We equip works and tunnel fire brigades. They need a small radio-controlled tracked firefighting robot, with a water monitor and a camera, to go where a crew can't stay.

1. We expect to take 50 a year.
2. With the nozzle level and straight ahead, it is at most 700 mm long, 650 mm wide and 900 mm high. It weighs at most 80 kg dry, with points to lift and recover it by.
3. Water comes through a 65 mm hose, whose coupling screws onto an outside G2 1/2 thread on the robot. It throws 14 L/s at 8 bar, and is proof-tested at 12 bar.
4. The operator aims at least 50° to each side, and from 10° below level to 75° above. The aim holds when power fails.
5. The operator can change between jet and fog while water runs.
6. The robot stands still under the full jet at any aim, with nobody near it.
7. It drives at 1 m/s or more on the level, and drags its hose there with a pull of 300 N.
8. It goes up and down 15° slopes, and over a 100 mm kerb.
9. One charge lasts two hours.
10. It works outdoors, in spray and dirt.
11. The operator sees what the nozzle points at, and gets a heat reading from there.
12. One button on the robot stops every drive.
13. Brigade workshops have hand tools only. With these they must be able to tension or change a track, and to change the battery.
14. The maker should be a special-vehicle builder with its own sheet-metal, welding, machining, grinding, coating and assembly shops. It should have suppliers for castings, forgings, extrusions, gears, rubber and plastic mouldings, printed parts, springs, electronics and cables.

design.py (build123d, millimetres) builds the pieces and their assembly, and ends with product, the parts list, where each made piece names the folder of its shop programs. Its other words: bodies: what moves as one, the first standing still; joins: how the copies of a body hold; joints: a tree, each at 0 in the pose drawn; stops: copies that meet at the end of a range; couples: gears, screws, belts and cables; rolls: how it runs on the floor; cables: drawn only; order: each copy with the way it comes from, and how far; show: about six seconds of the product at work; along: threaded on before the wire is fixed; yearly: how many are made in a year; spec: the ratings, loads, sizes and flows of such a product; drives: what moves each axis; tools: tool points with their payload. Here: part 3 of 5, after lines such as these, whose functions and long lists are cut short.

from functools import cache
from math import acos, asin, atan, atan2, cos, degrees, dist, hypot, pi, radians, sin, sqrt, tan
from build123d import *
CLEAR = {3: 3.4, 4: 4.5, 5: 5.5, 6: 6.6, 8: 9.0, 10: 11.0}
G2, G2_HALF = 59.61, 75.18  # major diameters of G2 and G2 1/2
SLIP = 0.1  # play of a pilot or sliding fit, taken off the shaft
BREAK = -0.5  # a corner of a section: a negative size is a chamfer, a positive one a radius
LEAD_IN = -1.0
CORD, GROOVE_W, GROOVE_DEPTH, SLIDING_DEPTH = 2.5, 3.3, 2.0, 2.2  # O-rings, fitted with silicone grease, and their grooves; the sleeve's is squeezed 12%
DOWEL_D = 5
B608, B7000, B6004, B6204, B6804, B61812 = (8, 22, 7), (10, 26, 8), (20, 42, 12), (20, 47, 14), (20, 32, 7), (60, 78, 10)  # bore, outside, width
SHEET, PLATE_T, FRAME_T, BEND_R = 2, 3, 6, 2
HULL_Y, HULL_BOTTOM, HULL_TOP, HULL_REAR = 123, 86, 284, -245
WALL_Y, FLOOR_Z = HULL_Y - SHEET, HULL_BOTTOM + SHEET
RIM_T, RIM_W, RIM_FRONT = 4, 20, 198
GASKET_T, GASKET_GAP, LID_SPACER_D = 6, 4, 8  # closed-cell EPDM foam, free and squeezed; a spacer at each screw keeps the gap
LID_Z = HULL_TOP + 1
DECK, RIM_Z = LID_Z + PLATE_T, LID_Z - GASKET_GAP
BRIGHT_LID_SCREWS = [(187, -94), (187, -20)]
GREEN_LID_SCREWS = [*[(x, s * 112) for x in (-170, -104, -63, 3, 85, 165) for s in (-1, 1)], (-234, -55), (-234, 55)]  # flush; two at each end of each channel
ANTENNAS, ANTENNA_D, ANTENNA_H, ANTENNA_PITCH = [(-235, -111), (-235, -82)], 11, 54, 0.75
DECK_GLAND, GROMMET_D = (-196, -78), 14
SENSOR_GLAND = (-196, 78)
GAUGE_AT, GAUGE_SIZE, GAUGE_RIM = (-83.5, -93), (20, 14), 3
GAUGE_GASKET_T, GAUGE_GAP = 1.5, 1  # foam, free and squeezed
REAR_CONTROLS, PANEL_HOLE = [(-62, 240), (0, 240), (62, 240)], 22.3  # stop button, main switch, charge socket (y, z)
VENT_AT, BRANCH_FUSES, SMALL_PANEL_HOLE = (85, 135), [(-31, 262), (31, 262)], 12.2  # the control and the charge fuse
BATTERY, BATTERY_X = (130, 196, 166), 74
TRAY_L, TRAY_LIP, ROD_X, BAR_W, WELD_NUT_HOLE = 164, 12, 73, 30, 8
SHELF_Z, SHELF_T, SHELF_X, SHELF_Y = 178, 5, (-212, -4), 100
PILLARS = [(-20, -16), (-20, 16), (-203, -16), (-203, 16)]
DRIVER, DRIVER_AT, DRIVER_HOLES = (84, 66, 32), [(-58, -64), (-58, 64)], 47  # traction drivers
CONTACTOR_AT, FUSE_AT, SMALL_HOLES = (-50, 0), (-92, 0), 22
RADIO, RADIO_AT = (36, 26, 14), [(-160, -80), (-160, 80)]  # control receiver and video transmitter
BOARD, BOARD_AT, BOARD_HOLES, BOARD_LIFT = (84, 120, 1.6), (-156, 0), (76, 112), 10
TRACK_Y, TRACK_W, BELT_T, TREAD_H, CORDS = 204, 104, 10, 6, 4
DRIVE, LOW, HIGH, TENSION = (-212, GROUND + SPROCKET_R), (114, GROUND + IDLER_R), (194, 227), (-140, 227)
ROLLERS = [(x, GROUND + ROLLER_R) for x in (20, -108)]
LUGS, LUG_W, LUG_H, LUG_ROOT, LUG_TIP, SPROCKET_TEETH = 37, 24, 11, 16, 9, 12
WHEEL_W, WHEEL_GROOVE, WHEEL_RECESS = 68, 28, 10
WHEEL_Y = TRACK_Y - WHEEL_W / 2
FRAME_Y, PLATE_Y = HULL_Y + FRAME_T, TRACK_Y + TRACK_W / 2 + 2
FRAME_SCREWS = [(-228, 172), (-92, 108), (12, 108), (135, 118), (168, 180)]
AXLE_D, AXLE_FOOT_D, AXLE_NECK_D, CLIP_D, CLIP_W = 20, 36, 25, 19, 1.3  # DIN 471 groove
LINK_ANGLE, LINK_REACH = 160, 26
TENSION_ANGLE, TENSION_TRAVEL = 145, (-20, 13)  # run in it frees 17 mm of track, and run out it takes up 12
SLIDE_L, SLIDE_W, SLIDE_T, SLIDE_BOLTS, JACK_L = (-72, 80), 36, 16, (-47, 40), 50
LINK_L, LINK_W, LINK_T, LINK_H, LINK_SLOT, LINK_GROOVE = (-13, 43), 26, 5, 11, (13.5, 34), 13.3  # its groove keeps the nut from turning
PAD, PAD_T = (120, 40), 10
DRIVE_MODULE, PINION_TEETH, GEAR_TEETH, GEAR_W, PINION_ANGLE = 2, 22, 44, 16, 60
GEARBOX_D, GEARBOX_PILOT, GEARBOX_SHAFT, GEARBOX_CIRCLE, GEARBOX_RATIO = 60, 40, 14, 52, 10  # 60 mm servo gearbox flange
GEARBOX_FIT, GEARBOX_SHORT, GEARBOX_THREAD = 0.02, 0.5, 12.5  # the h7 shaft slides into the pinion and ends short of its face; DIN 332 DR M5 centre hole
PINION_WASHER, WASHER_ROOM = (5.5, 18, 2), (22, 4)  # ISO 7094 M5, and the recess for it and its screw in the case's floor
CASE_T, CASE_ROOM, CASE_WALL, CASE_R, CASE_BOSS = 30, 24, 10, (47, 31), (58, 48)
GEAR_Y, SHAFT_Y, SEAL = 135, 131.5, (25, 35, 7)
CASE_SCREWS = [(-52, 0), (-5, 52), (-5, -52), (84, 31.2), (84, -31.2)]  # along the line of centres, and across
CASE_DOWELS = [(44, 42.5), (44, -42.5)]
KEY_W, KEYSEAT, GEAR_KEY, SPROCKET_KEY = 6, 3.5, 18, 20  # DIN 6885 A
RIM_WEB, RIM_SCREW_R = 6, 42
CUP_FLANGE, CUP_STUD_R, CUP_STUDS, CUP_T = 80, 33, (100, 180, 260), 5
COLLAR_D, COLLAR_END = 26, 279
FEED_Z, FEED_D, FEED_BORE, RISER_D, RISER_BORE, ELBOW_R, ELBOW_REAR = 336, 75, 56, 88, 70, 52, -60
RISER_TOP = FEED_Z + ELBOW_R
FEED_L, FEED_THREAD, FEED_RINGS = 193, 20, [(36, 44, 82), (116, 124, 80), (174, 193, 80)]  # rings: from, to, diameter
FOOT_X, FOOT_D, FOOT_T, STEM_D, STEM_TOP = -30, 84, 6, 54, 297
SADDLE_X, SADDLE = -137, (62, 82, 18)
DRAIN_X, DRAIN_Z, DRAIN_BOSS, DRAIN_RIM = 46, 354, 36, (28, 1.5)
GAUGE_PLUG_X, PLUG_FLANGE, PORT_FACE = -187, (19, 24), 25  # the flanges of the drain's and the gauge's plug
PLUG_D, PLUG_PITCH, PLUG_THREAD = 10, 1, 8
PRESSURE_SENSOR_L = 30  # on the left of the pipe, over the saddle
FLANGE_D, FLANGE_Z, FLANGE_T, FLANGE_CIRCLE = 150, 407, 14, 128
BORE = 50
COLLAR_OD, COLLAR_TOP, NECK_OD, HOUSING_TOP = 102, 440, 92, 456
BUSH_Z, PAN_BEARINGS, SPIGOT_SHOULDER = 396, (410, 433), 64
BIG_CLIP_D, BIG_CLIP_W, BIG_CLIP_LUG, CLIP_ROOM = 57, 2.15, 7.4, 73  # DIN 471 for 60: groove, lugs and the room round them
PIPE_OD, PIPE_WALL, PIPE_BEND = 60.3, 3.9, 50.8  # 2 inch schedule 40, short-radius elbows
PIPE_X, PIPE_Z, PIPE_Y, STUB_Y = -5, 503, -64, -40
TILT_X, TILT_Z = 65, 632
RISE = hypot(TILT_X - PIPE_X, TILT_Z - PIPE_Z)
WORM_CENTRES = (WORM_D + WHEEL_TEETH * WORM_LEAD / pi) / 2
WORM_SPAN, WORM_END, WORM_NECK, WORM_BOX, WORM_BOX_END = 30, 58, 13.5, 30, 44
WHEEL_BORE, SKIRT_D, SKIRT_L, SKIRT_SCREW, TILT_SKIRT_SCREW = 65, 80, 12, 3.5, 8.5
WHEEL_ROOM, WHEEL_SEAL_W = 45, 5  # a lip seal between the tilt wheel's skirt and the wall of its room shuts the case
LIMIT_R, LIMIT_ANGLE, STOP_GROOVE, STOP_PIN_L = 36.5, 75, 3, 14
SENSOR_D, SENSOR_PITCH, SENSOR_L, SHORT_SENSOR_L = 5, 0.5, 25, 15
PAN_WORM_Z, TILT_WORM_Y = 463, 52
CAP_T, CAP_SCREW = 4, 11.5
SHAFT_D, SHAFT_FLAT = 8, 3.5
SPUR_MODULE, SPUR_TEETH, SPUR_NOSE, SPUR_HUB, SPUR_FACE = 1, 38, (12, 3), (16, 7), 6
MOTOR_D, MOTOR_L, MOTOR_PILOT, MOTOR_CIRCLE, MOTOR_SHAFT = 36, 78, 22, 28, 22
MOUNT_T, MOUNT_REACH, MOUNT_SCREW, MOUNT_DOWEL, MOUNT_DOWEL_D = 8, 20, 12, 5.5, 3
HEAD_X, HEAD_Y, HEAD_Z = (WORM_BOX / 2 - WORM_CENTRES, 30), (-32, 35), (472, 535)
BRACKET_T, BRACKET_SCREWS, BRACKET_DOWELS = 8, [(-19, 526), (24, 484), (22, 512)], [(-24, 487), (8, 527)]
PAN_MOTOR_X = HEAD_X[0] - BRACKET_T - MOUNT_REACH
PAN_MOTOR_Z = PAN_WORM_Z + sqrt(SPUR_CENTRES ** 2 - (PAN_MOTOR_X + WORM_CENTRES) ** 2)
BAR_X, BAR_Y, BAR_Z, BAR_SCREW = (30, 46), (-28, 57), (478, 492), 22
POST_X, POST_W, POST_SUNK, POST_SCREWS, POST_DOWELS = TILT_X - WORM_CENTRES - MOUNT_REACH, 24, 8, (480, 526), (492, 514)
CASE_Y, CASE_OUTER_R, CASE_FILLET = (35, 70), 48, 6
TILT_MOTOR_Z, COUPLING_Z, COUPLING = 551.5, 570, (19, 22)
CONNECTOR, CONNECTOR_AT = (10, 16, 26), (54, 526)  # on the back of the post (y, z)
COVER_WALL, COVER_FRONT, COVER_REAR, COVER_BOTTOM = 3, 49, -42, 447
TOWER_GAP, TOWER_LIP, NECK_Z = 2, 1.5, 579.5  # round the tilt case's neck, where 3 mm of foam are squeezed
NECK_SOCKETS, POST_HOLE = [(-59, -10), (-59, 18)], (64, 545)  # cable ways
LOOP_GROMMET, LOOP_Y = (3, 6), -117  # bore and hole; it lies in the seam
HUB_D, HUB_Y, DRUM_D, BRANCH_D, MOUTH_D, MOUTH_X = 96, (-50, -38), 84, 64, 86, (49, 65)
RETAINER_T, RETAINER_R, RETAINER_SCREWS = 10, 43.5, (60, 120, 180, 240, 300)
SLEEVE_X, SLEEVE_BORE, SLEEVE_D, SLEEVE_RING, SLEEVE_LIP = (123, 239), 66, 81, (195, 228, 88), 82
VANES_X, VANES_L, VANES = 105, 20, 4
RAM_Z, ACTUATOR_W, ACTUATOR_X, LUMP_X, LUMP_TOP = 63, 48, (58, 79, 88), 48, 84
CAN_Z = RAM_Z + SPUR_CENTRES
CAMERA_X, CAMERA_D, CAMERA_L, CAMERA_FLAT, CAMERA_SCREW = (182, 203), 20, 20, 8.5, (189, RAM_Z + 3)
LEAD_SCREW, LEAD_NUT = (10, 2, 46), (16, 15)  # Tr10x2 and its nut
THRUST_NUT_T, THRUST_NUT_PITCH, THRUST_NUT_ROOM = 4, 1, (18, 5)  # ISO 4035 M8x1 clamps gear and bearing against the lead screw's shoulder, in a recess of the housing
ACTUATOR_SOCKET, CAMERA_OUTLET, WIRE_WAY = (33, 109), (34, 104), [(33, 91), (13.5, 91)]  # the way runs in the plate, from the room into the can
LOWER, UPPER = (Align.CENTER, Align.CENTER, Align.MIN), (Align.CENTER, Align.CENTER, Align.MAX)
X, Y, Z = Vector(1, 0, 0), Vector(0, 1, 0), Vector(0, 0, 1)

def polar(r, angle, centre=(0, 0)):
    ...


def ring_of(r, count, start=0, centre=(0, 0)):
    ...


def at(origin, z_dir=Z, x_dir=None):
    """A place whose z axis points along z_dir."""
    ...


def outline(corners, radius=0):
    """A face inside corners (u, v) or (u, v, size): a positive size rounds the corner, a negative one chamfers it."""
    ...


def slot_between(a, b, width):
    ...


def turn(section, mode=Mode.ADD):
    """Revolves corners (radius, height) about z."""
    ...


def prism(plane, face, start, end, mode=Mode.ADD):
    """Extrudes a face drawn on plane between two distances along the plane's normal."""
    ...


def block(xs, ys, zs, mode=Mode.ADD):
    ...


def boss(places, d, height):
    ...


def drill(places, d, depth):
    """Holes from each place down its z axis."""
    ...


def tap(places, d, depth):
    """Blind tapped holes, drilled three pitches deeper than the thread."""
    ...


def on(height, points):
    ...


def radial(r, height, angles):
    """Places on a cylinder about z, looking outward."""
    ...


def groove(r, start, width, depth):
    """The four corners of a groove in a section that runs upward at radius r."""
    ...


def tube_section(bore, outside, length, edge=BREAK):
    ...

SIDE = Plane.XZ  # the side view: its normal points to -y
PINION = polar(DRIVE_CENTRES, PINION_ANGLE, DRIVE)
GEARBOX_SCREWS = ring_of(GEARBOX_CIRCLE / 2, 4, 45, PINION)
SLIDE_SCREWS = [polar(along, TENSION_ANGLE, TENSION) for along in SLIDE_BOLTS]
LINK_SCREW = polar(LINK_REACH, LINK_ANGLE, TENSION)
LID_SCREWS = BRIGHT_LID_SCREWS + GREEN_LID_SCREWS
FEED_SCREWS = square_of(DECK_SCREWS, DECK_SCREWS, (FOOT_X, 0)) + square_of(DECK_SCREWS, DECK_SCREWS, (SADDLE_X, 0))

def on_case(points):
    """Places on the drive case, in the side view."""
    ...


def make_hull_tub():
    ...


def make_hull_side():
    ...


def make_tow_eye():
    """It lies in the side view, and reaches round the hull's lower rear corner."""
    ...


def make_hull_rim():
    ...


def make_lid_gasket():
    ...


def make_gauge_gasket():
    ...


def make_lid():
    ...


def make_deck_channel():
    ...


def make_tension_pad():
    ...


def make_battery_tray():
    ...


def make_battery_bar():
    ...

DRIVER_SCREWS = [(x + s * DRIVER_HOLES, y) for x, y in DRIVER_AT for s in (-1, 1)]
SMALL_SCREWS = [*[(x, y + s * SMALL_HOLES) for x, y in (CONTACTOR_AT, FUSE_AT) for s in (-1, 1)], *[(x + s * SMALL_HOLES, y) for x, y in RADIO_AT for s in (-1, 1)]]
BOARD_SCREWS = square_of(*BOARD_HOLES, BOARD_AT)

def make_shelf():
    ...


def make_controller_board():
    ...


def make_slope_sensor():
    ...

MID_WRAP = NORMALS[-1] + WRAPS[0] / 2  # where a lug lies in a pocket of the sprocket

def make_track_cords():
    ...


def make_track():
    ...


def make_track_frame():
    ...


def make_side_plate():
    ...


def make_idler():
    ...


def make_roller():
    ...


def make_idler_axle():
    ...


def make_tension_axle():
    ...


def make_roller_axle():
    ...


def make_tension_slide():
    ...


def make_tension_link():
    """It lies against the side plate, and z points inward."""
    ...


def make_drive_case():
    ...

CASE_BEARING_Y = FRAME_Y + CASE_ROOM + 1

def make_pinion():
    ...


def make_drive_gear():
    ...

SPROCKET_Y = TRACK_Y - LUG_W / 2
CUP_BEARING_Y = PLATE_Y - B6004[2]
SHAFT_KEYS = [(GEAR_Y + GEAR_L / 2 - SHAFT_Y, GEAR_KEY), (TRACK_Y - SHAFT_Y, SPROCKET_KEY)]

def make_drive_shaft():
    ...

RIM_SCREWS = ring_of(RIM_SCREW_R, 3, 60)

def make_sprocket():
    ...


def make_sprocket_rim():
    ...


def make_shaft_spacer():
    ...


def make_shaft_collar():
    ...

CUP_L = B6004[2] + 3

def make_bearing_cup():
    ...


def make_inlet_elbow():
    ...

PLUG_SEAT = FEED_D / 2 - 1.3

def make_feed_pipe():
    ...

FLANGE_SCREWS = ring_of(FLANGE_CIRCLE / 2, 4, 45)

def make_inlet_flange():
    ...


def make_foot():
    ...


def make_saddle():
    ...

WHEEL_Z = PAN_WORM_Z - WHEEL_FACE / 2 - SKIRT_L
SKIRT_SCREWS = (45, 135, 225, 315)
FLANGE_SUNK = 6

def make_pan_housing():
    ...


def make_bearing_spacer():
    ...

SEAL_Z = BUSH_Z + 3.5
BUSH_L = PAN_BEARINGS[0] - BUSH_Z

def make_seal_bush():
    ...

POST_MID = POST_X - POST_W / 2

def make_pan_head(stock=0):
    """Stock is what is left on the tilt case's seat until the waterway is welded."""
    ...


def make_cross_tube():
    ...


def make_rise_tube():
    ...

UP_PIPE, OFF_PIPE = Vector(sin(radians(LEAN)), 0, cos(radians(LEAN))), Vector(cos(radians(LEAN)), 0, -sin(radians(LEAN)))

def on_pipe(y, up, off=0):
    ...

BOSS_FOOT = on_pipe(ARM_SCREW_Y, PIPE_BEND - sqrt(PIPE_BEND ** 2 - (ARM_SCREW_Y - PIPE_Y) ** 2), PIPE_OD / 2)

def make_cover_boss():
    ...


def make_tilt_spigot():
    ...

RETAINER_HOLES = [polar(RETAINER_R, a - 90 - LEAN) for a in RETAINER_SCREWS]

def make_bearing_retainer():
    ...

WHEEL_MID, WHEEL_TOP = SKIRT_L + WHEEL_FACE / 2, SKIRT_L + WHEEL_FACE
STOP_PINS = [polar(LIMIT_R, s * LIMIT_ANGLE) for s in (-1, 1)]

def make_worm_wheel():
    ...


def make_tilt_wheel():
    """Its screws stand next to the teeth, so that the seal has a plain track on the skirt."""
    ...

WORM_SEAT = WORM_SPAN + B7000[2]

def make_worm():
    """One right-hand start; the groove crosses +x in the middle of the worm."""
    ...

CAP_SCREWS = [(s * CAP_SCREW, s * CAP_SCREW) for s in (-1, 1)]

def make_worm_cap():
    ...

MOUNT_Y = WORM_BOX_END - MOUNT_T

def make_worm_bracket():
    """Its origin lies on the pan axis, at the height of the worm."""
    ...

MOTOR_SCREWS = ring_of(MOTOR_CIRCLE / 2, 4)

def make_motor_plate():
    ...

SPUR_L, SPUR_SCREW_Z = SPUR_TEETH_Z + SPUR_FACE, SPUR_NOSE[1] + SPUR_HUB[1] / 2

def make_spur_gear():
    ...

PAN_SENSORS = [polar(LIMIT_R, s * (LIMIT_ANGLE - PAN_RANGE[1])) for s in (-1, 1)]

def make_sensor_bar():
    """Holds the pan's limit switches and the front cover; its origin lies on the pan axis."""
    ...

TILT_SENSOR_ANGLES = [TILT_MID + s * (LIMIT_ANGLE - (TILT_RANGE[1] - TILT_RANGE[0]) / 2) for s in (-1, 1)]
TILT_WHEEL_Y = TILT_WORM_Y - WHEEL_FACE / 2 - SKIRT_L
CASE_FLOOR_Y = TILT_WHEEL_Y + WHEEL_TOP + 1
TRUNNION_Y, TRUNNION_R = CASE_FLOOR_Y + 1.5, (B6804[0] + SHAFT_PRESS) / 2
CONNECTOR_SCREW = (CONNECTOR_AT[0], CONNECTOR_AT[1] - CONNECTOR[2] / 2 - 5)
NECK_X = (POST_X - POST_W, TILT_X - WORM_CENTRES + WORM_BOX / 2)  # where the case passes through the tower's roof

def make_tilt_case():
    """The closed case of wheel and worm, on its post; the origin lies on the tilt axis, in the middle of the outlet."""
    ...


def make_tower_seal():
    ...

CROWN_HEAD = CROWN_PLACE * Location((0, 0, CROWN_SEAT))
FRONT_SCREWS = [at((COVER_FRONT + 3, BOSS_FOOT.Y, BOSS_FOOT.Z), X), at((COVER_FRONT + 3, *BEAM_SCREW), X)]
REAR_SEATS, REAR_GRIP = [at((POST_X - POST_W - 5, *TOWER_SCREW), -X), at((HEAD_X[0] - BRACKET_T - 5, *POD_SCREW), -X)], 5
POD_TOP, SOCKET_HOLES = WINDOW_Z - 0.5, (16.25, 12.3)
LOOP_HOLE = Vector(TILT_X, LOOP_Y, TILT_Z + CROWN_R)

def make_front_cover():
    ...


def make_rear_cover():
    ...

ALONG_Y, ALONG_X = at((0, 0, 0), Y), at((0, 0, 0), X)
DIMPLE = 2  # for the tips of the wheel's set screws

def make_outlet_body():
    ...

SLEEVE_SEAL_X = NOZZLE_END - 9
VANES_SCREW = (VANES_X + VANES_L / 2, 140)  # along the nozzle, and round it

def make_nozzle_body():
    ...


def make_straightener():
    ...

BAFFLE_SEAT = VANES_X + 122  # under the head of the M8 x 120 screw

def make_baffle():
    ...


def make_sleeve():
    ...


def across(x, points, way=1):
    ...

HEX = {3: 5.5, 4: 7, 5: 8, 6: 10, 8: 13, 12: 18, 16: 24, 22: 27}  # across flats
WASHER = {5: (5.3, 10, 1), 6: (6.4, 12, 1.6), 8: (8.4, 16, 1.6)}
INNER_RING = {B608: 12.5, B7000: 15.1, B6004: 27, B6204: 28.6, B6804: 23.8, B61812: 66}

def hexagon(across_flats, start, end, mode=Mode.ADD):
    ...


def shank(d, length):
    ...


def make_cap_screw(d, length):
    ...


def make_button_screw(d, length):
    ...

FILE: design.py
def make_countersunk_screw(d, length):
    with BuildPart() as screw:
        turn([*shank(d, length)[:2], (d / 2, -0.62 * d), (1.12 * d, 0), (0, 0)])
        hexagon(0.6 * d, -0.44 * d, 0, Mode.SUBTRACT)
    return screw.part


def make_hex_bolt(d, length):
    with BuildPart() as bolt:
        turn([*shank(d, length), (0, 0)])
        hexagon(HEX[d], 0, 0.66 * d)
    return bolt.part


def make_set_screw(d, length):
    with BuildPart() as screw:
        turn([*shank(d, length), (0, 0)])
        hexagon(d / 2, -0.39 * length, 0, Mode.SUBTRACT)
    return screw.part


def make_rod(d, length):
    with BuildPart() as rod:
        turn([*shank(d, length), (0, 0)])
    return rod.part


def make_nut(d, height, collar=0):
    """A plain nut, or with a collar a nylon-insert one."""
    with BuildPart() as nut:
        hexagon(HEX[d], 0, height)
        if collar:
            turn([(0, height), (0.47 * HEX[d], height), (0.4 * HEX[d], height + collar), (0, height + collar)])
        drill([(0, 0, height + collar)], d, height + collar)
    return nut.part


def make_switch_nut():
    with BuildPart() as nut:
        hexagon(7, 0, 2.5)
        drill([(0, 0, 2.5)], SENSOR_D, 2.5)
    return nut.part


def make_ring(bore, outside, end, start=0):
    """Washers, standoffs, spacers, seals and the rings of bearings."""
    with BuildPart() as ring:
        turn([(bore / 2, start), (outside / 2, start), (outside / 2, end), (bore / 2, end)])
    return ring.part


def make_inner_ring(bearing):
    return make_ring(bearing[0], INNER_RING[bearing], bearing[2])


def make_outer_ring(bearing):
    with BuildPart() as ring:
        turn([(INNER_RING[bearing] / 2 + 0.3, 0), (bearing[1] / 2, 0, -0.3), (bearing[1] / 2, bearing[2], -0.3), (INNER_RING[bearing] / 2 + 0.3, bearing[2])])
    return ring.part


def make_stepped(*steps):
    """A round unit from (diameter, from, to) steps along z."""
    with BuildPart() as unit:
        for d, start, end in steps:
            boss([(0, 0, start)], d, end - start)
    return unit.part


def make_dowel(d, length):
    with BuildPart() as dowel:
        turn([(0, 0), (d / 2, 0, -0.1 * d), (d / 2, length, -0.1 * d), (0, length)])
    return dowel.part


def make_circlip(bore, outside, thickness, lug=0):
    with BuildPart() as clip:
        turn(tube_section(bore, outside, thickness, 0))
        if lug:
            boss(on(0, [polar((bore + lug) / 2 + 0.2, s * 12) for s in (-1, 1)]), lug - 0.4, thickness)
            drill(on(thickness, [polar((bore + lug) / 2 + 0.2, s * 12) for s in (-1, 1)]), 2.5, thickness)
        block((0, outside), (-bore / 10, bore / 10), (0, thickness), Mode.SUBTRACT)
    return clip.part


def make_o_ring(bore):
    with BuildPart() as ring:
        Torus((bore + CORD) / 2, CORD / 2)
    return ring.part


def make_key(length):
    """It lies in a keyseat on +x of a 20 mm shaft."""
    with BuildPart() as key:
        with BuildSketch(Plane.YZ.offset(AXLE_D / 2 - KEYSEAT)):
            SlotOverall(length, KEY_W, rotation=90)
        extrude(amount=KEY_W)
    return key.part


def make_weld_nut():
    with BuildPart() as nut:
        hexagon(11, 0, 5)
        boss([(0, 0, -0.9)], WELD_NUT_HOLE - SLIP, 0.9)
        drill([(0, 0, 5)], 6, 6)
    return nut.part


def make_stud(d, length):
    # Clinch studs and standoffs are drawn without their knurls and undercuts
    with BuildPart() as stud:
        turn([(0, 0), (d / 2, 0), (d / 2, length, -0.6), (0, length)])
    return stud.part


PILLAR_L = SHELF_Z - FLOOR_Z


def make_pillar():
    with BuildPart() as pillar:
        hexagon(10, 0, PILLAR_L)
        drill([at((0, 0, 0), -Z), (0, 0, PILLAR_L)], 5, 14)
    return pillar.part


GEARBOX_AXIS, SERVO_END, GEARBOX_TIP = -65, 185, GEAR_Y - HULL_Y + GEAR_W - GEARBOX_SHORT
GEARBOX_HOLES = ring_of(GEARBOX_CIRCLE / 2, 4, 45)


def make_track_gearmotor():
    """Its shaft lies on z, and the motor on +x."""
    half = GEARBOX_D / 2
    with BuildPart() as motor:
        prism(Plane.YZ, outline([(-half, GEARBOX_AXIS - half), (half, GEARBOX_AXIS - half), (half, GEARBOX_AXIS + half), (-half, GEARBOX_AXIS + half)], -5), -half, SERVO_END)
        boss([(0, 0, GEARBOX_AXIS + half)], GEARBOX_D, -GEARBOX_AXIS - half)
        boss([(0, 0, 0)], GEARBOX_PILOT - SLIP / 2, 3)
        drill([(0, 0, 3)], 17 + SLIP, 23)
        drill(on(0, GEARBOX_HOLES), 5, 13)
    return motor.part


def make_track_output():
    start, r = GEAR_Y - HULL_Y, (GEARBOX_SHAFT - GEARBOX_FIT) / 2
    with BuildPart() as output:
        turn([(0, -20), (8.5, -20), (8.5, start), (r, start), (r, GEARBOX_TIP, BREAK), (0, GEARBOX_TIP)])
        prism(Plane.YZ, slot_between((0, start + 3), (0, GEARBOX_TIP - 3), 5), 0, GEARBOX_SHAFT / 2 + 2)  # its key, DIN 6885 A 5 x 5
        tap([(0, 0, GEARBOX_TIP)], 5, GEARBOX_THREAD)
    return output.part


def make_gearmotor(d, length, pilot, holes):
    with BuildPart() as motor:
        turn([(0, -length), (d / 2, -length, LEAD_IN), (d / 2, 0, BREAK), ((pilot - SLIP) / 2, 0), ((pilot - SLIP) / 2, 2), (0, 2)])
        drill([(0, 0, 2)], SHAFT_D + SLIP, 14)
        drill(on(0, holes), 3, 6)
    return motor.part


def make_gearmotor_output(length):
    with BuildPart() as output:
        turn([(0, -12), (SHAFT_D / 2 - 0.01, -12), (SHAFT_D / 2 - 0.01, length, BREAK), (0, length)])
        block((SHAFT_FLAT, SHAFT_D), (-SHAFT_D, SHAFT_D), (length - 15, length), Mode.SUBTRACT)
    return output.part


ACTUATOR_SHAFT = B608[2] + SPUR_L  # from the front of the actuator's plate to the back of its gears
LEAD_SCREW_END = -ACTUATOR_SHAFT - THRUST_NUT_T - THRUST_NUT_PITCH


def make_lead_screw():
    with BuildPart() as screw:
        turn([(0, LEAD_SCREW_END), (SHAFT_D / 2, LEAD_SCREW_END, BREAK), (SHAFT_D / 2, 0), (LEAD_SCREW[0] / 2, 0), (LEAD_SCREW[0] / 2, LEAD_SCREW[2], LEAD_IN), (0, LEAD_SCREW[2])])
        block((SHAFT_FLAT, SHAFT_D), (-SHAFT_D, SHAFT_D), (2 - ACTUATOR_SHAFT, -B608[2] - 2), Mode.SUBTRACT)
    return screw.part


COUPLING_SCREWS = (4, COUPLING[1] - 4)


def make_coupling():
    with BuildPart() as coupling:
        turn(tube_section(SHAFT_D, *COUPLING))
        drill([p for z in COUPLING_SCREWS for p in radial(COUPLING[0] / 2, z, [0])], 4, COUPLING[0] / 2)
    return coupling.part


def make_pipe_elbow():
    """It starts at the origin along z, and bends toward +x."""
    with BuildPart() as elbow:
        with BuildSketch():
            Circle(PIPE_OD / 2)
            Circle(PIPE_OD / 2 - PIPE_WALL, mode=Mode.SUBTRACT)
        revolve(axis=Axis((PIPE_BEND, 0, 0), Y), revolution_arc=90)
    return elbow.part


HOSE_L, HOSE_D = 39, 84


def make_hose_coupling():
    r = HOSE_D / 2
    with BuildPart() as coupling:
        turn([(G2_HALF / 2, 0), (r - 1, 0, LEAD_IN), (r - 1, 8), (r, 9), *groove(r, 16, 2, 1.5), *groove(r, 27, 2, 1.5), (r, HOSE_L, -2), (FEED_BORE / 2 + 2, HOSE_L, LEAD_IN),
              (FEED_BORE / 2 + 2, HOSE_L - 12), (FEED_BORE / 2, HOSE_L - 12), (FEED_BORE / 2, FEED_THREAD), (G2_HALF / 2, FEED_THREAD)])
    return coupling.part


def make_plug(flange):
    with BuildPart() as plug:
        turn([*shank(PLUG_D, PLUG_THREAD), (flange / 2, 0), (flange / 2, 2.5, BREAK), (8.5, 2.5), (8.5, 8, LEAD_IN), (0, 8)])
        hexagon(6, 3, 8, Mode.SUBTRACT)
    return plug.part

BATTERY_POLES = [(0, 82), (0, -82)]  # plus, minus
CONTACTOR, FUSE = (36, 34, 48), (20, 32, 22)
EAR_T = 3


def make_battery():
    with BuildPart() as battery:
        Box(*BATTERY, align=LOWER)
        fillet(battery.edges().filter_by(Axis.Z), 6)
        boss(on(BATTERY[2], BATTERY_POLES), 16, 6)
    return battery.part


def make_eared_box(size, holes):
    """A unit in a box, on a foot with two holes."""
    with BuildPart() as unit:
        Box(*size, align=LOWER)
        prism(Plane.XY, slot_between(*holes, 10), 0, EAR_T)
        drill(on(EAR_T, holes), CLEAR[4], EAR_T)
    return unit.part


def make_gauge():
    half = GAUGE_SIZE[0] / 2
    with BuildPart() as gauge:
        block((0.2 - half, half - 0.2), (0.2 - GAUGE_SIZE[1] / 2, GAUGE_SIZE[1] / 2 - 0.2), (-12, GAUGE_GAP))
        with BuildSketch(Plane.XY.offset(GAUGE_GAP)):
            RectangleRounded(*(side + 2 * GAUGE_RIM for side in GAUGE_SIZE), 1.5)
        extrude(amount=1.2)
        for s in (-1, 1):  # the catches that snap under the lid
            prism(SIDE, outline([(s * (half - 1), -PLATE_T), (s * (half + 0.5), -PLATE_T), (s * (half - 1), -11)]), -3, 3)
    return gauge.part


def make_antenna():
    with BuildPart() as antenna:
        turn([*shank(6, 10), (ANTENNA_D / 2, 0), (ANTENNA_D / 2, ANTENNA_H, 1.5), (0, ANTENNA_H)])
    return antenna.part


def make_stop_button():
    with BuildPart() as button:
        turn([(0, -36), (10, -36), (10, -14), (11, -14), (11, 0), (15, 0), (15, 8, LEAD_IN), (9, 8), (9, 15), (20, 15), (20, 28, 8), (0, 28)])
    return button.part


def make_main_switch():
    with BuildPart() as switch:
        turn([(0, -36), (10, -36), (10, -14), (11, -14), (11, 0), (17, 0), (17, 10, LEAD_IN), (0, 10)])
        block((-4, 4), (-17, 17), (10, 24))
    return switch.part


def make_gland(d, flats, cap, length, cable):
    with BuildPart() as gland:
        turn([(0, -8), (d / 2, -8), (d / 2, 0), (d / 2 - 0.4, 0), (d / 2 - 0.4, 5.5), (cap / 2, 5.5), (cap / 2, length - 6), (cap / 2 - 0.6, length - 5), (d / 2 - 0.4, length), (0, length)])
        hexagon(flats, 0, 3.5)
        drill([(0, 0, length)], cable, length + 8)
    return gland.part


def make_pressure_sensor():
    with BuildPart() as sensor:
        turn([*shank(PLUG_D, PLUG_THREAD), (8, 0), (8, PRESSURE_SENSOR_L, LEAD_IN), (0, PRESSURE_SENSOR_L)])
        hexagon(17, 0, 7)
    return sensor.part


def make_grommet(bore, hole, wall, inner_lip=False):
    r = hole / 2
    lip = [(bore / 2, -wall - 1), (r + 1.5, -wall - 1), (r + 1.5, -wall)] if inner_lip else [(bore / 2, -wall)]
    with BuildPart() as grommet:
        turn([*lip, (r + 0.2, -wall), (r + 0.2, 0), (r + 1.5, 0), (r + 1.5, 1, 0.8), (bore / 2, 1, 0.8)])
    return grommet.part


def make_neck_connector():
    """Both halves, mated; it stands on z = 0, and its ear points to -y."""
    ear = (0, CONNECTOR_SCREW[1] - CONNECTOR_AT[1])
    with BuildPart() as connector:
        Box(*CONNECTOR[1:], CONNECTOR[0], align=LOWER)
        prism(Plane.XY, slot_between((0, 0), ear, 8), 0, EAR_T)
        drill(on(EAR_T, [ear]), CLEAR[3], EAR_T)
    return connector.part


def make_socket(d, thread):
    """A panel socket: its thread points to -z, and the plug screws onto its nose."""
    with BuildPart() as socket:
        turn([*shank(d, thread), (d / 2, 9), (0, 9)])
        hexagon(d + 3, 0, 3)
    return socket.part


PLUG_L, ANGLE_PLUG = 20, (15, 26)  # the angled one: the height and the reach of its outlet


def make_straight_plug():
    with BuildPart() as plug:
        turn([(6, 0), (7.5, 0, BREAK), (7.5, 10, BREAK), (6.5, 10), (5, PLUG_L), (0, PLUG_L), (0, 6.6), (6, 6.6)])
    return plug.part


def make_angled_plug():
    with BuildPart() as plug:
        turn([(8, 0), (10, 0, BREAK), (10, ANGLE_PLUG[0] + 9, 3), (0, ANGLE_PLUG[0] + 9), (0, 6.6), (8, 6.6)])
        boss([at((0, 0, ANGLE_PLUG[0]), X)], 15, ANGLE_PLUG[1])
    return plug.part


def make_camera():
    """Its lens looks along z, and its flat faces -x."""
    r = (CAMERA_D - SLIP) / 2
    with BuildPart() as camera:
        turn([(0, -CAMERA_L), (r, -CAMERA_L, BREAK), (r, 0), (r - 1.5, 0), (r - 3, -3), (0, -2)])
        block((-r, -CAMERA_FLAT), (-r, r), (-CAMERA_L, -6), Mode.SUBTRACT)
    return camera.part


# ---- Places
SIDES = (-1, 1)  # right, left
HERE = Location()
OUTLET = Location((TILT_X, 0, TILT_Z))
NOZZLE, SPIGOT = OUTLET * ALONG_X, OUTLET * at((0, 0, 0), -Y)
FEED = at((ELBOW_REAR, 0, FEED_Z), -X, Z)
PAN_WORM, TILT_WORM = at((-WORM_CENTRES, 0, PAN_WORM_Z), Y), OUTLET * at((-WORM_CENTRES, TILT_WORM_Y, 0), -Z)
PAN_WHEEL, TILT_WHEEL = Location((0, 0, WHEEL_Z)), OUTLET * at((0, TILT_WHEEL_Y, 0), Y)
PAN_MOTOR, TILT_MOTOR = at((PAN_MOTOR_X, MOUNT_Y, PAN_MOTOR_Z), Y), at((TILT_X - WORM_CENTRES, TILT_WORM_Y, TILT_MOTOR_Z), Z, -X)
PATTERN_SCREW, PATTERN_MOTOR = (OUTLET * at((ACTUATOR_X[2], 0, z), X * way, Y) for z, way in ((RAM_Z, 1), (CAN_Z, -1)))
WORM_CAPS = [PAN_WORM * at((0, 0, -WORM_SEAT), -Z), OUTLET * at((-WORM_CENTRES, TILT_WORM_Y, WORM_SEAT))]
IDLERS = [LOW, HIGH, TENSION]
SHELF_TOP, TRAY_TOP = SHELF_Z + SHELF_T, FLOOR_Z + SHEET
BOARD_Z, BAR_TOP = SHELF_Z + BOARD_LIFT, TRAY_TOP + BATTERY[2] + RIM_T
PANEL = [at((HULL_REAR, y, z), -X) for y, z in REAR_CONTROLS]
HULL_VENT, *FUSE_HOLDERS = (at((HULL_REAR, *p), -X) for p in (VENT_AT, *BRANCH_FUSES))
PRESSURE_SENSOR = at((SADDLE_X, PLUG_SEAT, FEED_Z), Y)
MAIN_SOCKET, ARCH_SOCKET = at((*NECK_SOCKETS[0], POD_TOP), Z, (-1, -1, 0)), Location((*NECK_SOCKETS[1], POD_TOP))
ACTUATOR_INLET = OUTLET * at((ACTUATOR_X[0], *ACTUATOR_SOCKET), -X)
CAMERA_GLAND = OUTLET * at((ACTUATOR_X[2], *CAMERA_OUTLET), X)
NECK_CONNECTOR = at((NECK_X[0], *CONNECTOR_AT), -X, -Y)
SWITCH_Z, SWITCH_Y = WHEEL_Z + WHEEL_TOP + 4, CASE_FLOOR_Y + STOP_GROOVE  # each face lies 1 mm over the stop pins
PAN_SWITCHES = [Location((*p, SWITCH_Z)) for p in PAN_SENSORS]
TILT_SWITCHES = [OUTLET * at((x, SWITCH_Y, z), Y) for x, z in (polar(LIMIT_R, a) for a in TILT_SENSOR_ANGLES)]


def up(distance, angle=0):
    return Location((0, 0, distance), (0, 0, angle))


def under(distance):
    """Turned over, at a distance along z."""
    return at((0, 0, distance), -Z)


def flat(side, y, thickness):
    """A plate drawn in the side view, whose inner face lies y from the middle."""
    return Location(SIDE.offset(y if side < 0 else -y - thickness))


def out(side, point, y, angle=0):
    """A place in the side view that looks outward."""
    return at((point[0], side * y, point[1]), Y * side, (cos(radians(angle)), 0, sin(radians(angle))))


def inward(side, point, y):
    return at((point[0], side * y, point[1]), -Y * side)


def meshing(tooth, line, teeth, other):
    """The angle of a tooth of the other gear, from that of a tooth of the first and of the line of centres."""
    return line + 180 + 180 / other - (tooth - line) * teeth / other


PINION_TURN = meshing(MID_WRAP, PINION_ANGLE, GEAR_TEETH, PINION_TEETH)
PAN_SPUR_TURN = meshing(0, degrees(atan2(PAN_WORM_Z - PAN_MOTOR_Z, PAN_MOTOR_X + WORM_CENTRES)), SPUR_TEETH, SPUR_TEETH) % (360 / SPUR_TEETH)
PATTERN_SPUR_TURN = meshing(0, -90, SPUR_TEETH, SPUR_TEETH) % (360 / SPUR_TEETH)
SPUR_GEARS = [PAN_WORM * up(WORM_END - SPUR_L), PAN_MOTOR * up(MOTOR_SHAFT - SPUR_L, PAN_SPUR_TURN),
              OUTLET * at((ACTUATOR_X[2] - B608[2], 0, RAM_Z), -X, Y), PATTERN_MOTOR * up(B608[2], PATTERN_SPUR_TURN)]
COUPLING_AT = TILT_WORM * up(TILT_Z - COUPLING_Z - COUPLING[1] / 2)
DRIVE_SHAFTS = [out(s, DRIVE, SHAFT_Y, MID_WRAP) for s in SIDES]
IDLER_BEARINGS = [out(s, p, y) for s in SIDES for p in IDLERS for y in (WHEEL_Y + WHEEL_RECESS, WHEEL_Y + WHEEL_W - WHEEL_RECESS - B6004[2])]
LINKS = [out(s, TENSION, PLATE_Y, LINK_ANGLE) * under(0) for s in SIDES]
ROLLER_BEARINGS = [out(s, p, y) for s in SIDES for p in ROLLERS for y in (WHEEL_Y, WHEEL_Y + WHEEL_W - B6804[2])]
SWIVEL_BEARINGS = [*[up(z) for z in PAN_BEARINGS], SPIGOT * up(-HUB_Y[0] - B61812[2])]
WORM_BEARINGS = [worm * up(z) for worm in (PAN_WORM, TILT_WORM) for z in (-WORM_SEAT, WORM_SPAN)]
CUP_STUD_PLACES = [polar(CUP_STUD_R, a, DRIVE) for a in CUP_STUDS]
WASHER_T = WASHER[8][2]
PLATE_FACE = PLATE_Y + PLATE_T
SEAL_MIDDLE = 3.5 + GROOVE_W / 2 - BUSH_L  # of a swivel's O-ring, from its first bearing

if __name__ == "__main__":
    hull_side, tension_pad, deck_channel, track, track_frame, side_plate = make_hull_side(), make_tension_pad(), make_deck_channel(), make_track(), make_track_frame(), make_side_plate()
    idler, roller, idler_axle, tension_axle, roller_axle = make_idler(), make_roller(), make_idler_axle(), make_tension_axle(), make_roller_axle()
    tension_slide, tension_link, drive_case, pinion, drive_gear = make_tension_slide(), make_tension_link(), make_drive_case(), make_pinion(), make_drive_gear()
    drive_shaft, sprocket, sprocket_rim, shaft_spacer, shaft_collar = make_drive_shaft(), make_sprocket(), make_sprocket_rim(), make_shaft_spacer(), make_shaft_collar()
    bearing_cup, worm, worm_cap, motor_plate, spur_gear = make_bearing_cup(), make_worm(), make_worm_cap(), make_motor_plate(), make_spur_gear()
    gearmotor, gearmotor_output, washer = make_gearmotor(MOTOR_D, MOTOR_L, MOTOR_PILOT, MOTOR_SCREWS), make_gearmotor_output(MOTOR_SHAFT), make_ring(*WASHER[8])
    fuse_holder = make_stepped((10, -32, -12), (12, -12, 0), (17, 0, 3), (14, 3, 14))
    assembly = Compound(children=[
        HERE * make_hull_tub(),  # Hull tub-1
        *[flat(s, WALL_Y, SHEET) * hull_side for s in SIDES],  # Hull side
        up(RIM_Z - RIM_T) * make_hull_rim(),  # Hull rim-1
        flat(1, -FRAME_T / 2, FRAME_T) * make_tow_eye(),  # Tow eye-1
        *[out(s, TENSION, WALL_Y - PAD_T, TENSION_ANGLE) * tension_pad for s in SIDES],  # Tension pad
        Location((BATTERY_X, 0, FLOOR_Z)) * make_battery_tray(),  # Battery tray-1
        *[Location((BATTERY_X + s * ROD_X, 0, TRAY_TOP)) * make_weld_nut() for s in SIDES],  # Tray nut
        Location((BATTERY_X, 0, TRAY_TOP)) * make_battery(),  # Battery-1
        *[Location((BATTERY_X + s * ROD_X, 0, TRAY_TOP + 179)) * make_rod(6, 180) for s in SIDES],  # Battery rod
        Location((BATTERY_X, 0, BAR_TOP - RIM_T)) * make_battery_bar(),  # Battery bar-1
        *[Location((BATTERY_X + s * ROD_X, 0, BAR_TOP)) * make_nut(6, 5.2, 1.8) for s in SIDES],  # Battery nut
        *[Location((*p, FLOOR_Z)) * make_pillar() for p in PILLARS],  # Pillar
        *[at((*p, z), way) * make_button_screw(5, 12) for z, way in ((HULL_BOTTOM, -Z), (SHELF_TOP, Z)) for p in PILLARS],  # Pillar screw
        up(SHELF_Z) * make_shelf(),  # Shelf-1
        *[Location((*p, SHELF_Z)) * make_ring(3, 4.2, BOARD_LIFT) for p in BOARD_SCREWS],  # Standoff
        Location((*BOARD_AT, BOARD_Z)) * make_controller_board(),  # Controller board-1
        Location((*BOARD_AT, BOARD_Z + BOARD[2])) * make_slope_sensor(),  # Slope sensor-1
        *[Location((*p, BOARD_Z + BOARD[2])) * make_cap_screw(3, 10) for p in BOARD_SCREWS],  # Board screw
        *[Location((*p, SHELF_TOP)) * make_eared_box(DRIVER, [(-DRIVER_HOLES, 0), (DRIVER_HOLES, 0)]) for p in DRIVER_AT],  # Traction driver
        Location((*CONTACTOR_AT, SHELF_TOP)) * make_eared_box(CONTACTOR, [(0, -SMALL_HOLES), (0, SMALL_HOLES)]),  # Contactor-1
        Location((*FUSE_AT, SHELF_TOP)) * make_eared_box(FUSE, [(0, -SMALL_HOLES), (0, SMALL_HOLES)]),  # Main fuse-1
        Location((*RADIO_AT[0], SHELF_TOP)) * make_eared_box(RADIO, [(-SMALL_HOLES, 0), (SMALL_HOLES, 0)]),  # Control receiver-1
        Location((*RADIO_AT[1], SHELF_TOP)) * make_eared_box(RADIO, [(-SMALL_HOLES, 0), (SMALL_HOLES, 0)]),  # Video transmitter-1
        *[Location((*p, SHELF_TOP + EAR_T)) * make_cap_screw(4, 8) for p in DRIVER_SCREWS + SMALL_SCREWS],  # Shelf screw
        PANEL[0] * make_stop_button(),  # Stop button-1
        PANEL[1] * make_main_switch(),  # Main switch-1
        PANEL[2] * make_stepped((20, -26, -14), (22, -14, 0), (30, 0, 3), (24, 3, 14)),  # Charge socket-1
        *[p * under(-SHEET) * make_nut(22, 5) for p in PANEL],  # Panel nut
        HULL_VENT * make_stepped((12, -10, 0), (17, 0, 6)),  # Hull vent-1
        FUSE_HOLDERS[0] * fuse_holder,  # Control fuse-1
        FUSE_HOLDERS[1] * fuse_holder,  # Charge fuse-1
        *[p * make_nut(12, 6) for p in (HULL_VENT * under(-SHEET), ARCH_SOCKET * under(-COVER_WALL), *[q * under(-SHEET) for q in FUSE_HOLDERS], at((*SENSOR_GLAND, LID_Z), -Z))],  # Thin nut
        up(RIM_Z - (GASKET_T - GASKET_GAP) / 2) * make_lid_gasket(),  # Lid gasket-1
        *[Location((*p, RIM_Z)) * make_ring(4.3, LID_SPACER_D, GASKET_GAP) for p in LID_SCREWS],  # Lid spacer
        up(LID_Z) * make_lid(),  # Lid-1
        *[Location((x, 0, LID_Z)) * deck_channel for x in (FOOT_X, SADDLE_X)],  # Deck channel
        *[p * make_nut(16, 8) for p in (at((*DECK_GLAND, LID_Z), -Z), at((*NECK_SOCKETS[0], POD_TOP - COVER_WALL), -Z, Y))],  # Gland nut
        at((*DECK_GLAND, LID_Z - 8), -Z) * make_gland(16, 19, 21.2, 25, 10),  # Cable gland-1
        *[p * make_gland(12, 15, 16.7, 22, 3) for p in (Location((*SENSOR_GLAND, DECK)), CAMERA_GLAND)],  # Small gland
        Location((*DECK_GLAND, DECK)) * make_grommet(10, GROMMET_D, PLATE_T),  # Grommet-1
        Location((*GAUGE_AT, DECK - (GAUGE_GASKET_T - GAUGE_GAP) / 2)) * make_gauge_gasket(),  # Gauge gasket-1
        Location((*GAUGE_AT, DECK)) * make_gauge(),  # Charge gauge-1
        *[Location((*p, DECK)) * make_antenna() for p in ANTENNAS],  # Antenna
        *[Location((*p, DECK)) * make_button_screw(4, 12) for p in BRIGHT_LID_SCREWS],  # Front lid screw
        *[Location((*p, DECK)) * make_countersunk_screw(4, 12) for p in GREEN_LID_SCREWS],  # Lid screw

        *[flat(s, HULL_Y, FRAME_T) * track_frame for s in SIDES],  # Track frame
        *[inward(s, p, WALL_Y) * make_cap_screw(6, 8) for s in SIDES for p in FRAME_SCREWS],  # Frame screw
        *[out(s, PINION, HULL_Y) * make_track_gearmotor() for s in SIDES],  # Track gearmotor
        *[out(s, PINION, HULL_Y, PINION_TURN) * make_track_output() for s in SIDES],  # Track gearmotor output
        *[out(s, p, FRAME_Y) * make_cap_screw(5, 16) for s in SIDES for p in GEARBOX_SCREWS],  # Gearbox screw
        *[out(s, PINION, GEAR_Y, PINION_TURN) * pinion for s in SIDES],  # Pinion
        *[out(s, PINION, GEAR_Y + GEAR_W) * make_ring(*PINION_WASHER) for s in SIDES],  # Pinion washer
        *[out(s, PINION, GEAR_Y + GEAR_W + PINION_WASHER[2]) * make_button_screw(5, 12) for s in SIDES],  # Pinion screw
        *[out(s, p, HULL_Y) * make_dowel(6, 14) for s in SIDES for p in on_case(CASE_DOWELS)],  # Case dowel
        *[out(s, DRIVE, FRAME_Y, PINION_ANGLE) * drive_case for s in SIDES],  # Drive case
        *[out(s, p, FRAME_Y + CASE_T) * make_cap_screw(5, 35) for s in SIDES for p in on_case(CASE_SCREWS)],  # Case screw
        *[out(s, DRIVE, CASE_BEARING_Y) * make_outer_ring(B6204) for s in SIDES],  # Case bearing
        *[out(s, DRIVE, CASE_BEARING_Y) * make_inner_ring(B6204) for s in SIDES],  # Case bearing inner ring
        *[out(s, DRIVE, FRAME_Y + CASE_BOSS[1] - SEAL[2]) * make_ring(SEAL[0], SEAL[1] + 0.2, SEAL[2]) for s in SIDES],  # Shaft seal
        *[p * drive_shaft for p in DRIVE_SHAFTS],  # Drive shaft
        *[p * up(SHAFT_KEYS[0][0]) * make_key(GEAR_KEY) for p in DRIVE_SHAFTS],  # Gear key
        *[p * up(SHAFT_KEYS[1][0]) * make_key(SPROCKET_KEY) for p in DRIVE_SHAFTS],  # Sprocket key
        *[out(s, DRIVE, GEAR_Y, MID_WRAP) * drive_gear for s in SIDES],  # Drive gear
        *[out(s, DRIVE, GEAR_Y - 1.2) * make_circlip(CLIP_D, 23.5, 1.2) for s in SIDES],  # Gear circlip
        *[out(s, DRIVE, SPROCKET_Y, MID_WRAP) * sprocket for s in SIDES],  # Sprocket
        *[out(s, DRIVE, TRACK_Y, MID_WRAP) * p * sprocket_rim for s in SIDES for p in (under(-LUG_W / 2), up(LUG_W / 2))],  # Sprocket rim
        *[out(s, DRIVE, TRACK_Y, MID_WRAP) * p * Location((*q, RIM_WEB)) * make_cap_screw(6, 16) for s in SIDES for p in (under(-LUG_W / 2), up(LUG_W / 2)) for q in RIM_SCREWS],  # Rim screw
        *[out(s, DRIVE, SPROCKET_Y + LUG_W) * shaft_spacer for s in SIDES],  # Shaft spacer
        *[out(s, DRIVE, PLATE_Y - CUP_L) * bearing_cup for s in SIDES],  # Bearing cup
        *[out(s, DRIVE, CUP_BEARING_Y) * make_outer_ring(B6004) for s in SIDES],  # Cup bearing
        *[out(s, DRIVE, CUP_BEARING_Y) * make_inner_ring(B6004) for s in SIDES],  # Cup bearing inner ring
        *[inward(s, p, PLATE_FACE) * make_stud(5, 15) for s in SIDES for p in CUP_STUD_PLACES],  # Cup stud
        *[inward(s, p, PLATE_Y - CUP_T) * make_nut(5, 4.7, 1.5) for s in SIDES for p in CUP_STUD_PLACES],  # Cup nut
        *[out(s, DRIVE, PLATE_Y) * shaft_collar for s in SIDES],  # Shaft collar
        *[out(s, DRIVE, COLLAR_END + WASHER_T) * make_button_screw(8, 25) for s in SIDES],  # Shaft screw
        *[out(s, p, FRAME_Y) * idler_axle for s in SIDES for p in (LOW, HIGH)],  # Idler axle
        *[out(s, p, FRAME_Y) * roller_axle for s in SIDES for p in ROLLERS],  # Roller axle
        *[out(s, TENSION, HULL_Y + SLIDE_T) * tension_axle for s in SIDES],  # Tension axle
        *[inward(s, p, y) * make_cap_screw(10, 25) for s in SIDES for p, y in ((TENSION, HULL_Y + 10.5), (HIGH, WALL_Y), *[(q, HULL_Y) for q in (LOW, *ROLLERS)])],  # Axle screw
        *[out(s, TENSION, HULL_Y, TENSION_ANGLE) * tension_slide for s in SIDES],  # Tension slide
        *[out(s, p, HULL_Y + SLIDE_T + WASHER_T) * make_hex_bolt(8, 35) for s in SIDES for p in SLIDE_SCREWS],  # Slide bolt
        *[out(s, TENSION, HULL_Y + SLIDE_T / 2, TENSION_ANGLE) * at((SLIDE_BOLTS[1] + 4 + JACK_L, 0, 0), X) * make_set_screw(6, JACK_L) for s in SIDES],  # Jack screw
        *[out(s, p, WHEEL_Y) * idler for s in SIDES for p in IDLERS],  # Idler
        *[p * make_outer_ring(B6004) for p in IDLER_BEARINGS],  # Idler bearing
        *[p * make_inner_ring(B6004) for p in IDLER_BEARINGS],  # Idler bearing inner ring
        *[out(s, p, WHEEL_Y) * roller for s in SIDES for p in ROLLERS],  # Roller
        *[p * make_outer_ring(B6804) for p in ROLLER_BEARINGS],  # Roller bearing
        *[p * make_inner_ring(B6804) for p in ROLLER_BEARINGS],  # Roller bearing inner ring
        *[out(s, p, WHEEL_Y + WHEEL_W - (WHEEL_RECESS if p in IDLERS else 0)) * make_circlip(CLIP_D, 23.5, 1.2) for s in SIDES for p in IDLERS + ROLLERS],  # Wheel circlip
        *[flat(s, TRACK_Y, 0) * track for s in SIDES],  # Track
        *[flat(s, TRACK_Y, 0) * make_track_cords() for s in SIDES],  # Track cords
        *[flat(s, PLATE_Y, PLATE_T) * side_plate for s in SIDES],  # Side plate
        *[p * tension_link for p in LINKS],  # Tension link
        *[p * Location((LINK_REACH, 0, LINK_T)) * make_nut(8, 6.8, 2.4) for p in LINKS],  # Link nut
        *[out(s, p, PLATE_FACE + WASHER_T) * make_cap_screw(8, 20) for s in SIDES for p in (LINK_SCREW, LOW)],  # Plate screw
        *[out(s, HIGH, PLATE_FACE) * make_button_screw(8, 16) for s in SIDES],  # Plate button screw
        *[out(s, p, y) * washer for s in SIDES for p, y in (*[(q, HULL_Y + SLIDE_T) for q in SLIDE_SCREWS], (LINK_SCREW, PLATE_FACE), (LOW, PLATE_FACE), (DRIVE, COLLAR_END))],  # Washer

        up(FEED_Z) * make_inlet_elbow(),  # Inlet elbow-1
        FEED * make_feed_pipe(),  # Feed pipe-1
        up(RISER_TOP) * make_inlet_flange(),  # Inlet flange-1
        Location((FOOT_X, 0, DECK)) * make_foot(),  # Foot-1
        Location((SADDLE_X, 0, DECK)) * make_saddle(),  # Saddle-1
        FEED * up(FEED_L) * make_hose_coupling(),  # Hose coupling-1
        at((DRAIN_X, 0, DRAIN_Z), X) * make_plug(PLUG_FLANGE[0]),  # Plug-1
        Location((GAUGE_PLUG_X, 0, FEED_Z + PLUG_SEAT)) * make_plug(PLUG_FLANGE[1]),  # Gauge plug-1
        PRESSURE_SENSOR * make_pressure_sensor(),  # Pressure sensor-1
        at((SADDLE_X, -SADDLE[1] / 2, DECK + SADDLE[2] / 2), -Y) * make_button_screw(5, 6),  # Bonding screw-1
        at((*FEED_SCREWS[0], LID_Z - PLATE_T), -Z) * make_cap_screw(6, 20),  # Earth screw-1
        Location((*FEED_SCREWS[0], DECK + FOOT_T)) * make_nut(6, 5.2),  # Earth nut-1
        *[at((*p, LID_Z - PLATE_T), -Z) * make_cap_screw(6, 12) for p in FEED_SCREWS[1:]],  # Deck screw

        up(FLANGE_Z) * make_pan_housing(),  # Pan housing-1
        *[Location((*p, FLANGE_Z + FLANGE_T + 1 - FLANGE_SUNK)) * make_cap_screw(8, 35) for p in FLANGE_SCREWS],  # Flange screw
        *[at((*p, FLANGE_Z - FLANGE_T), -Z) * make_nut(8, 6.8, 2.4) for p in FLANGE_SCREWS],  # Flange nut
        *[p * make_outer_ring(B61812) for p in SWIVEL_BEARINGS],  # Swivel bearing
        *[p * make_inner_ring(B61812) for p in SWIVEL_BEARINGS],  # Swivel bearing inner ring
        *[p * up(-2) * make_circlip(BIG_CLIP_D, 68.6, 2, BIG_CLIP_LUG) for p in SWIVEL_BEARINGS[::2]],  # Swivel circlip
        *[p * make_o_ring(56) for p in (SWIVEL_BEARINGS[0] * up(SEAL_MIDDLE), SWIVEL_BEARINGS[2] * up(SEAL_MIDDLE), NOZZLE * up(MOUTH_X[1] - 2))],  # Swivel O-ring
        up(PAN_BEARINGS[0] + B61812[2]) * make_bearing_spacer(),  # Bearing spacer-1
        up(BUSH_Z) * make_seal_bush(),  # Seal bush-1
        up(SEAL_Z + GROOVE_W / 2) * make_o_ring(74),  # Bush O-ring-1
        up(PIPE_Z) * make_pan_head(),  # Pan head-1
        at((PIPE_X, STUB_Y, PIPE_Z), -Y) * make_cross_tube(),  # Cross tube-1
        *[at(on_pipe(PIPE_Y, height), -Y, UP_PIPE * way) * make_pipe_elbow() for height, way in ((0, 1), (RISE, -1))],  # Pipe elbow
        at(on_pipe(PIPE_Y - PIPE_BEND, PIPE_BEND), UP_PIPE) * make_rise_tube(),  # Rise tube-1
        SPIGOT * make_tilt_spigot(),  # Tilt spigot-1
        at(BOSS_FOOT, X, -Z) * make_cover_boss(),  # Cover boss-1
        PAN_WHEEL * make_worm_wheel(),  # Worm wheel-1
        TILT_WHEEL * make_tilt_wheel(),  # Tilt wheel-1
        TILT_WHEEL * up(-BREAK) * make_ring(SKIRT_D, 2 * WHEEL_ROOM + 0.2, WHEEL_SEAL_W),  # Wheel seal-1
        *[p * make_countersunk_screw(4, 12) for p in radial(NECK_OD / 2, WHEEL_Z + SKIRT_SCREW, SKIRT_SCREWS)],  # Wheel screw
        *[TILT_WHEEL * p * make_set_screw(4, 10) for p in radial(WHEEL_BORE / 2 - DIMPLE + 10, TILT_SKIRT_SCREW, SKIRT_SCREWS)],  # Wheel set screw

        *[wheel * Location((*p, WHEEL_TOP + STOP_GROOVE - STOP_PIN_L)) * make_dowel(DOWEL_D, STOP_PIN_L) for wheel in (PAN_WHEEL, TILT_WHEEL) for p in STOP_PINS],  # Stop pin
        *[p * worm for p in (PAN_WORM, TILT_WORM)],  # Worm
        *[p * make_outer_ring(B7000) for p in WORM_BEARINGS],  # Worm bearing
        *[p * make_inner_ring(B7000) for p in WORM_BEARINGS],  # Worm bearing inner ring
        *[p * worm_cap for p in WORM_CAPS],  # Worm cap
        *[p * Location((*q, CAP_T)) * make_cap_screw(3, 10) for p in WORM_CAPS for q in CAP_SCREWS],  # Worm cap screw
        up(PAN_WORM_Z) * make_worm_bracket(),  # Worm bracket-1
        *[at((HEAD_X[0] - BRACKET_T + 3.5, *p), -X) * make_cap_screw(5, 12) for p in BRACKET_SCREWS],  # Bracket screw
        *[p * make_dowel(DOWEL_D, 12) for p in (*across(HEAD_X[0] + 5, BRACKET_DOWELS, -1), *[at((POST_MID, HEAD_Y[1] - 6, z), Y) for z in POST_DOWELS])],  # Head dowel
        *[p * motor_plate for p in (PAN_MOTOR, TILT_MOTOR)],  # Motor plate
        *[p * at((MOUNT_REACH - 5, s * MOUNT_DOWEL, MOUNT_T / 2), X) * make_dowel(MOUNT_DOWEL_D, 10) for p in (PAN_MOTOR, TILT_MOTOR) for s in SIDES],  # Mount dowel
        *[p * Location((*q, MOUNT_T)) * make_button_screw(3, 12) for p in (PAN_MOTOR, TILT_MOTOR) for q in MOTOR_SCREWS],  # Motor screw
        *[PAN_MOTOR * at((MOUNT_REACH + BRACKET_T, s * MOUNT_SCREW, MOUNT_T / 2), X) * make_button_screw(4, 16) for s in SIDES],  # Pan mount screw
        *[TILT_MOTOR * at((MOUNT_REACH + POST_W, s * MOUNT_SCREW, MOUNT_T / 2), X) * make_cap_screw(4, 30) for s in SIDES],  # Tilt mount screw
        PAN_MOTOR * gearmotor,  # Pan gearmotor-1
        PAN_MOTOR * up(0, PAN_SPUR_TURN) * gearmotor_output,  # Pan gearmotor output-1
        TILT_MOTOR * gearmotor,  # Tilt gearmotor-1
        TILT_MOTOR * up(0, 180) * gearmotor_output,  # Tilt gearmotor output-1
        *[p * spur_gear for p in SPUR_GEARS],  # Spur gear
        COUPLING_AT * make_coupling(),  # Coupling-1
        *[p * at((SHAFT_FLAT + 4, 0, z), X) * make_set_screw(4, 4) for p, z in (*[(q, SPUR_SCREW_Z) for q in SPUR_GEARS], *[(COUPLING_AT, z) for z in COUPLING_SCREWS])],  # Hub screw
        up(BAR_Z[0]) * make_sensor_bar(),  # Sensor bar-1
        *[at((BAR_X[1] - 7, s * BAR_SCREW, sum(BAR_Z) / 2), X) * make_cap_screw(4, 16) for s in SIDES],  # Bar screw
        *[p * make_stepped((SENSOR_D, 0, SENSOR_L)) for p in PAN_SWITCHES],  # Limit switch
        *[p * make_stepped((SENSOR_D, 0, SHORT_SENSOR_L)) for p in TILT_SWITCHES],  # Short limit switch
        *[p * up(seat) * make_switch_nut() for places, seat in ((PAN_SWITCHES, BAR_Z[1] - SWITCH_Z), (TILT_SWITCHES, CASE_Y[1] - SWITCH_Y)) for p in places],  # Switch nut
        OUTLET * make_tilt_case(),  # Tilt case-1
        *[at((POST_MID, CASE_Y[1] - POST_SUNK, z), Y) * make_cap_screw(6, 35) for z in POST_SCREWS],  # Post screw
        OUTLET * at((0, TRUNNION_Y, 0), Y) * make_outer_ring(B6804),  # Trunnion bearing-1
        OUTLET * at((0, TRUNNION_Y, 0), Y) * make_inner_ring(B6804),  # Trunnion bearing inner ring-1
        NECK_CONNECTOR * make_neck_connector(),  # Neck connector-1
        at((NECK_X[0] - EAR_T, *CONNECTOR_SCREW), -X) * make_cap_screw(3, 8),  # Connector screw-1
        up(NECK_Z) * make_tower_seal(),  # Tower seal-1
        HERE * make_front_cover(),  # Front cover-1
        HERE * make_rear_cover(),  # Rear cover-1
        *[p * make_cap_screw(5, 16) for p in FRONT_SCREWS],  # Front cover screw
        *[p * make_cap_screw(5, 12) for p in REAR_SEATS],  # Rear cover screw
        CROWN_HEAD * make_cap_screw(5, 55),  # Crown screw-1
        Location(LOOP_HOLE) * make_grommet(*LOOP_GROMMET, COVER_WALL, True),  # Loop grommet-1
        MAIN_SOCKET * make_socket(16, 12),  # Main socket-1
        MAIN_SOCKET * up(3) * make_angled_plug(),  # Main plug-1
        ARCH_SOCKET * make_socket(12, 10),  # Neck socket-1
        ACTUATOR_INLET * make_socket(12, 3),  # Actuator socket-1
        *[p * up(3) * make_straight_plug() for p in (ARCH_SOCKET, ACTUATOR_INLET)],  # Arch plug

        OUTLET * make_outlet_body(),  # Outlet body-1
        SPIGOT * up(-HUB_Y[0]) * make_bearing_retainer(),  # Bearing retainer-1
        *[SPIGOT * Location((*p, RETAINER_T - HUB_Y[0])) * make_cap_screw(4, 16) for p in RETAINER_HOLES],  # Retainer screw
        NOZZLE * make_nozzle_body(),  # Nozzle body-1
        NOZZLE * up(VANES_X) * make_straightener(),  # Straightener-1
        NOZZLE * radial((BORE - SLIP) / 2 + 12, VANES_SCREW[0], VANES_SCREW[1:])[0] * make_set_screw(5, 12),  # Straightener screw-1
        NOZZLE * make_baffle(),  # Baffle-1
        NOZZLE * up(BAFFLE_SEAT) * make_cap_screw(8, 120),  # Baffle screw-1
        NOZZLE * up(SLEEVE_SEAL_X + GROOVE_W / 2) * make_o_ring(SLEEVE_BORE - 2 * SLIDING_DEPTH),  # Sleeve O-ring-1
        NOZZLE * make_sleeve(),  # Sleeve-1
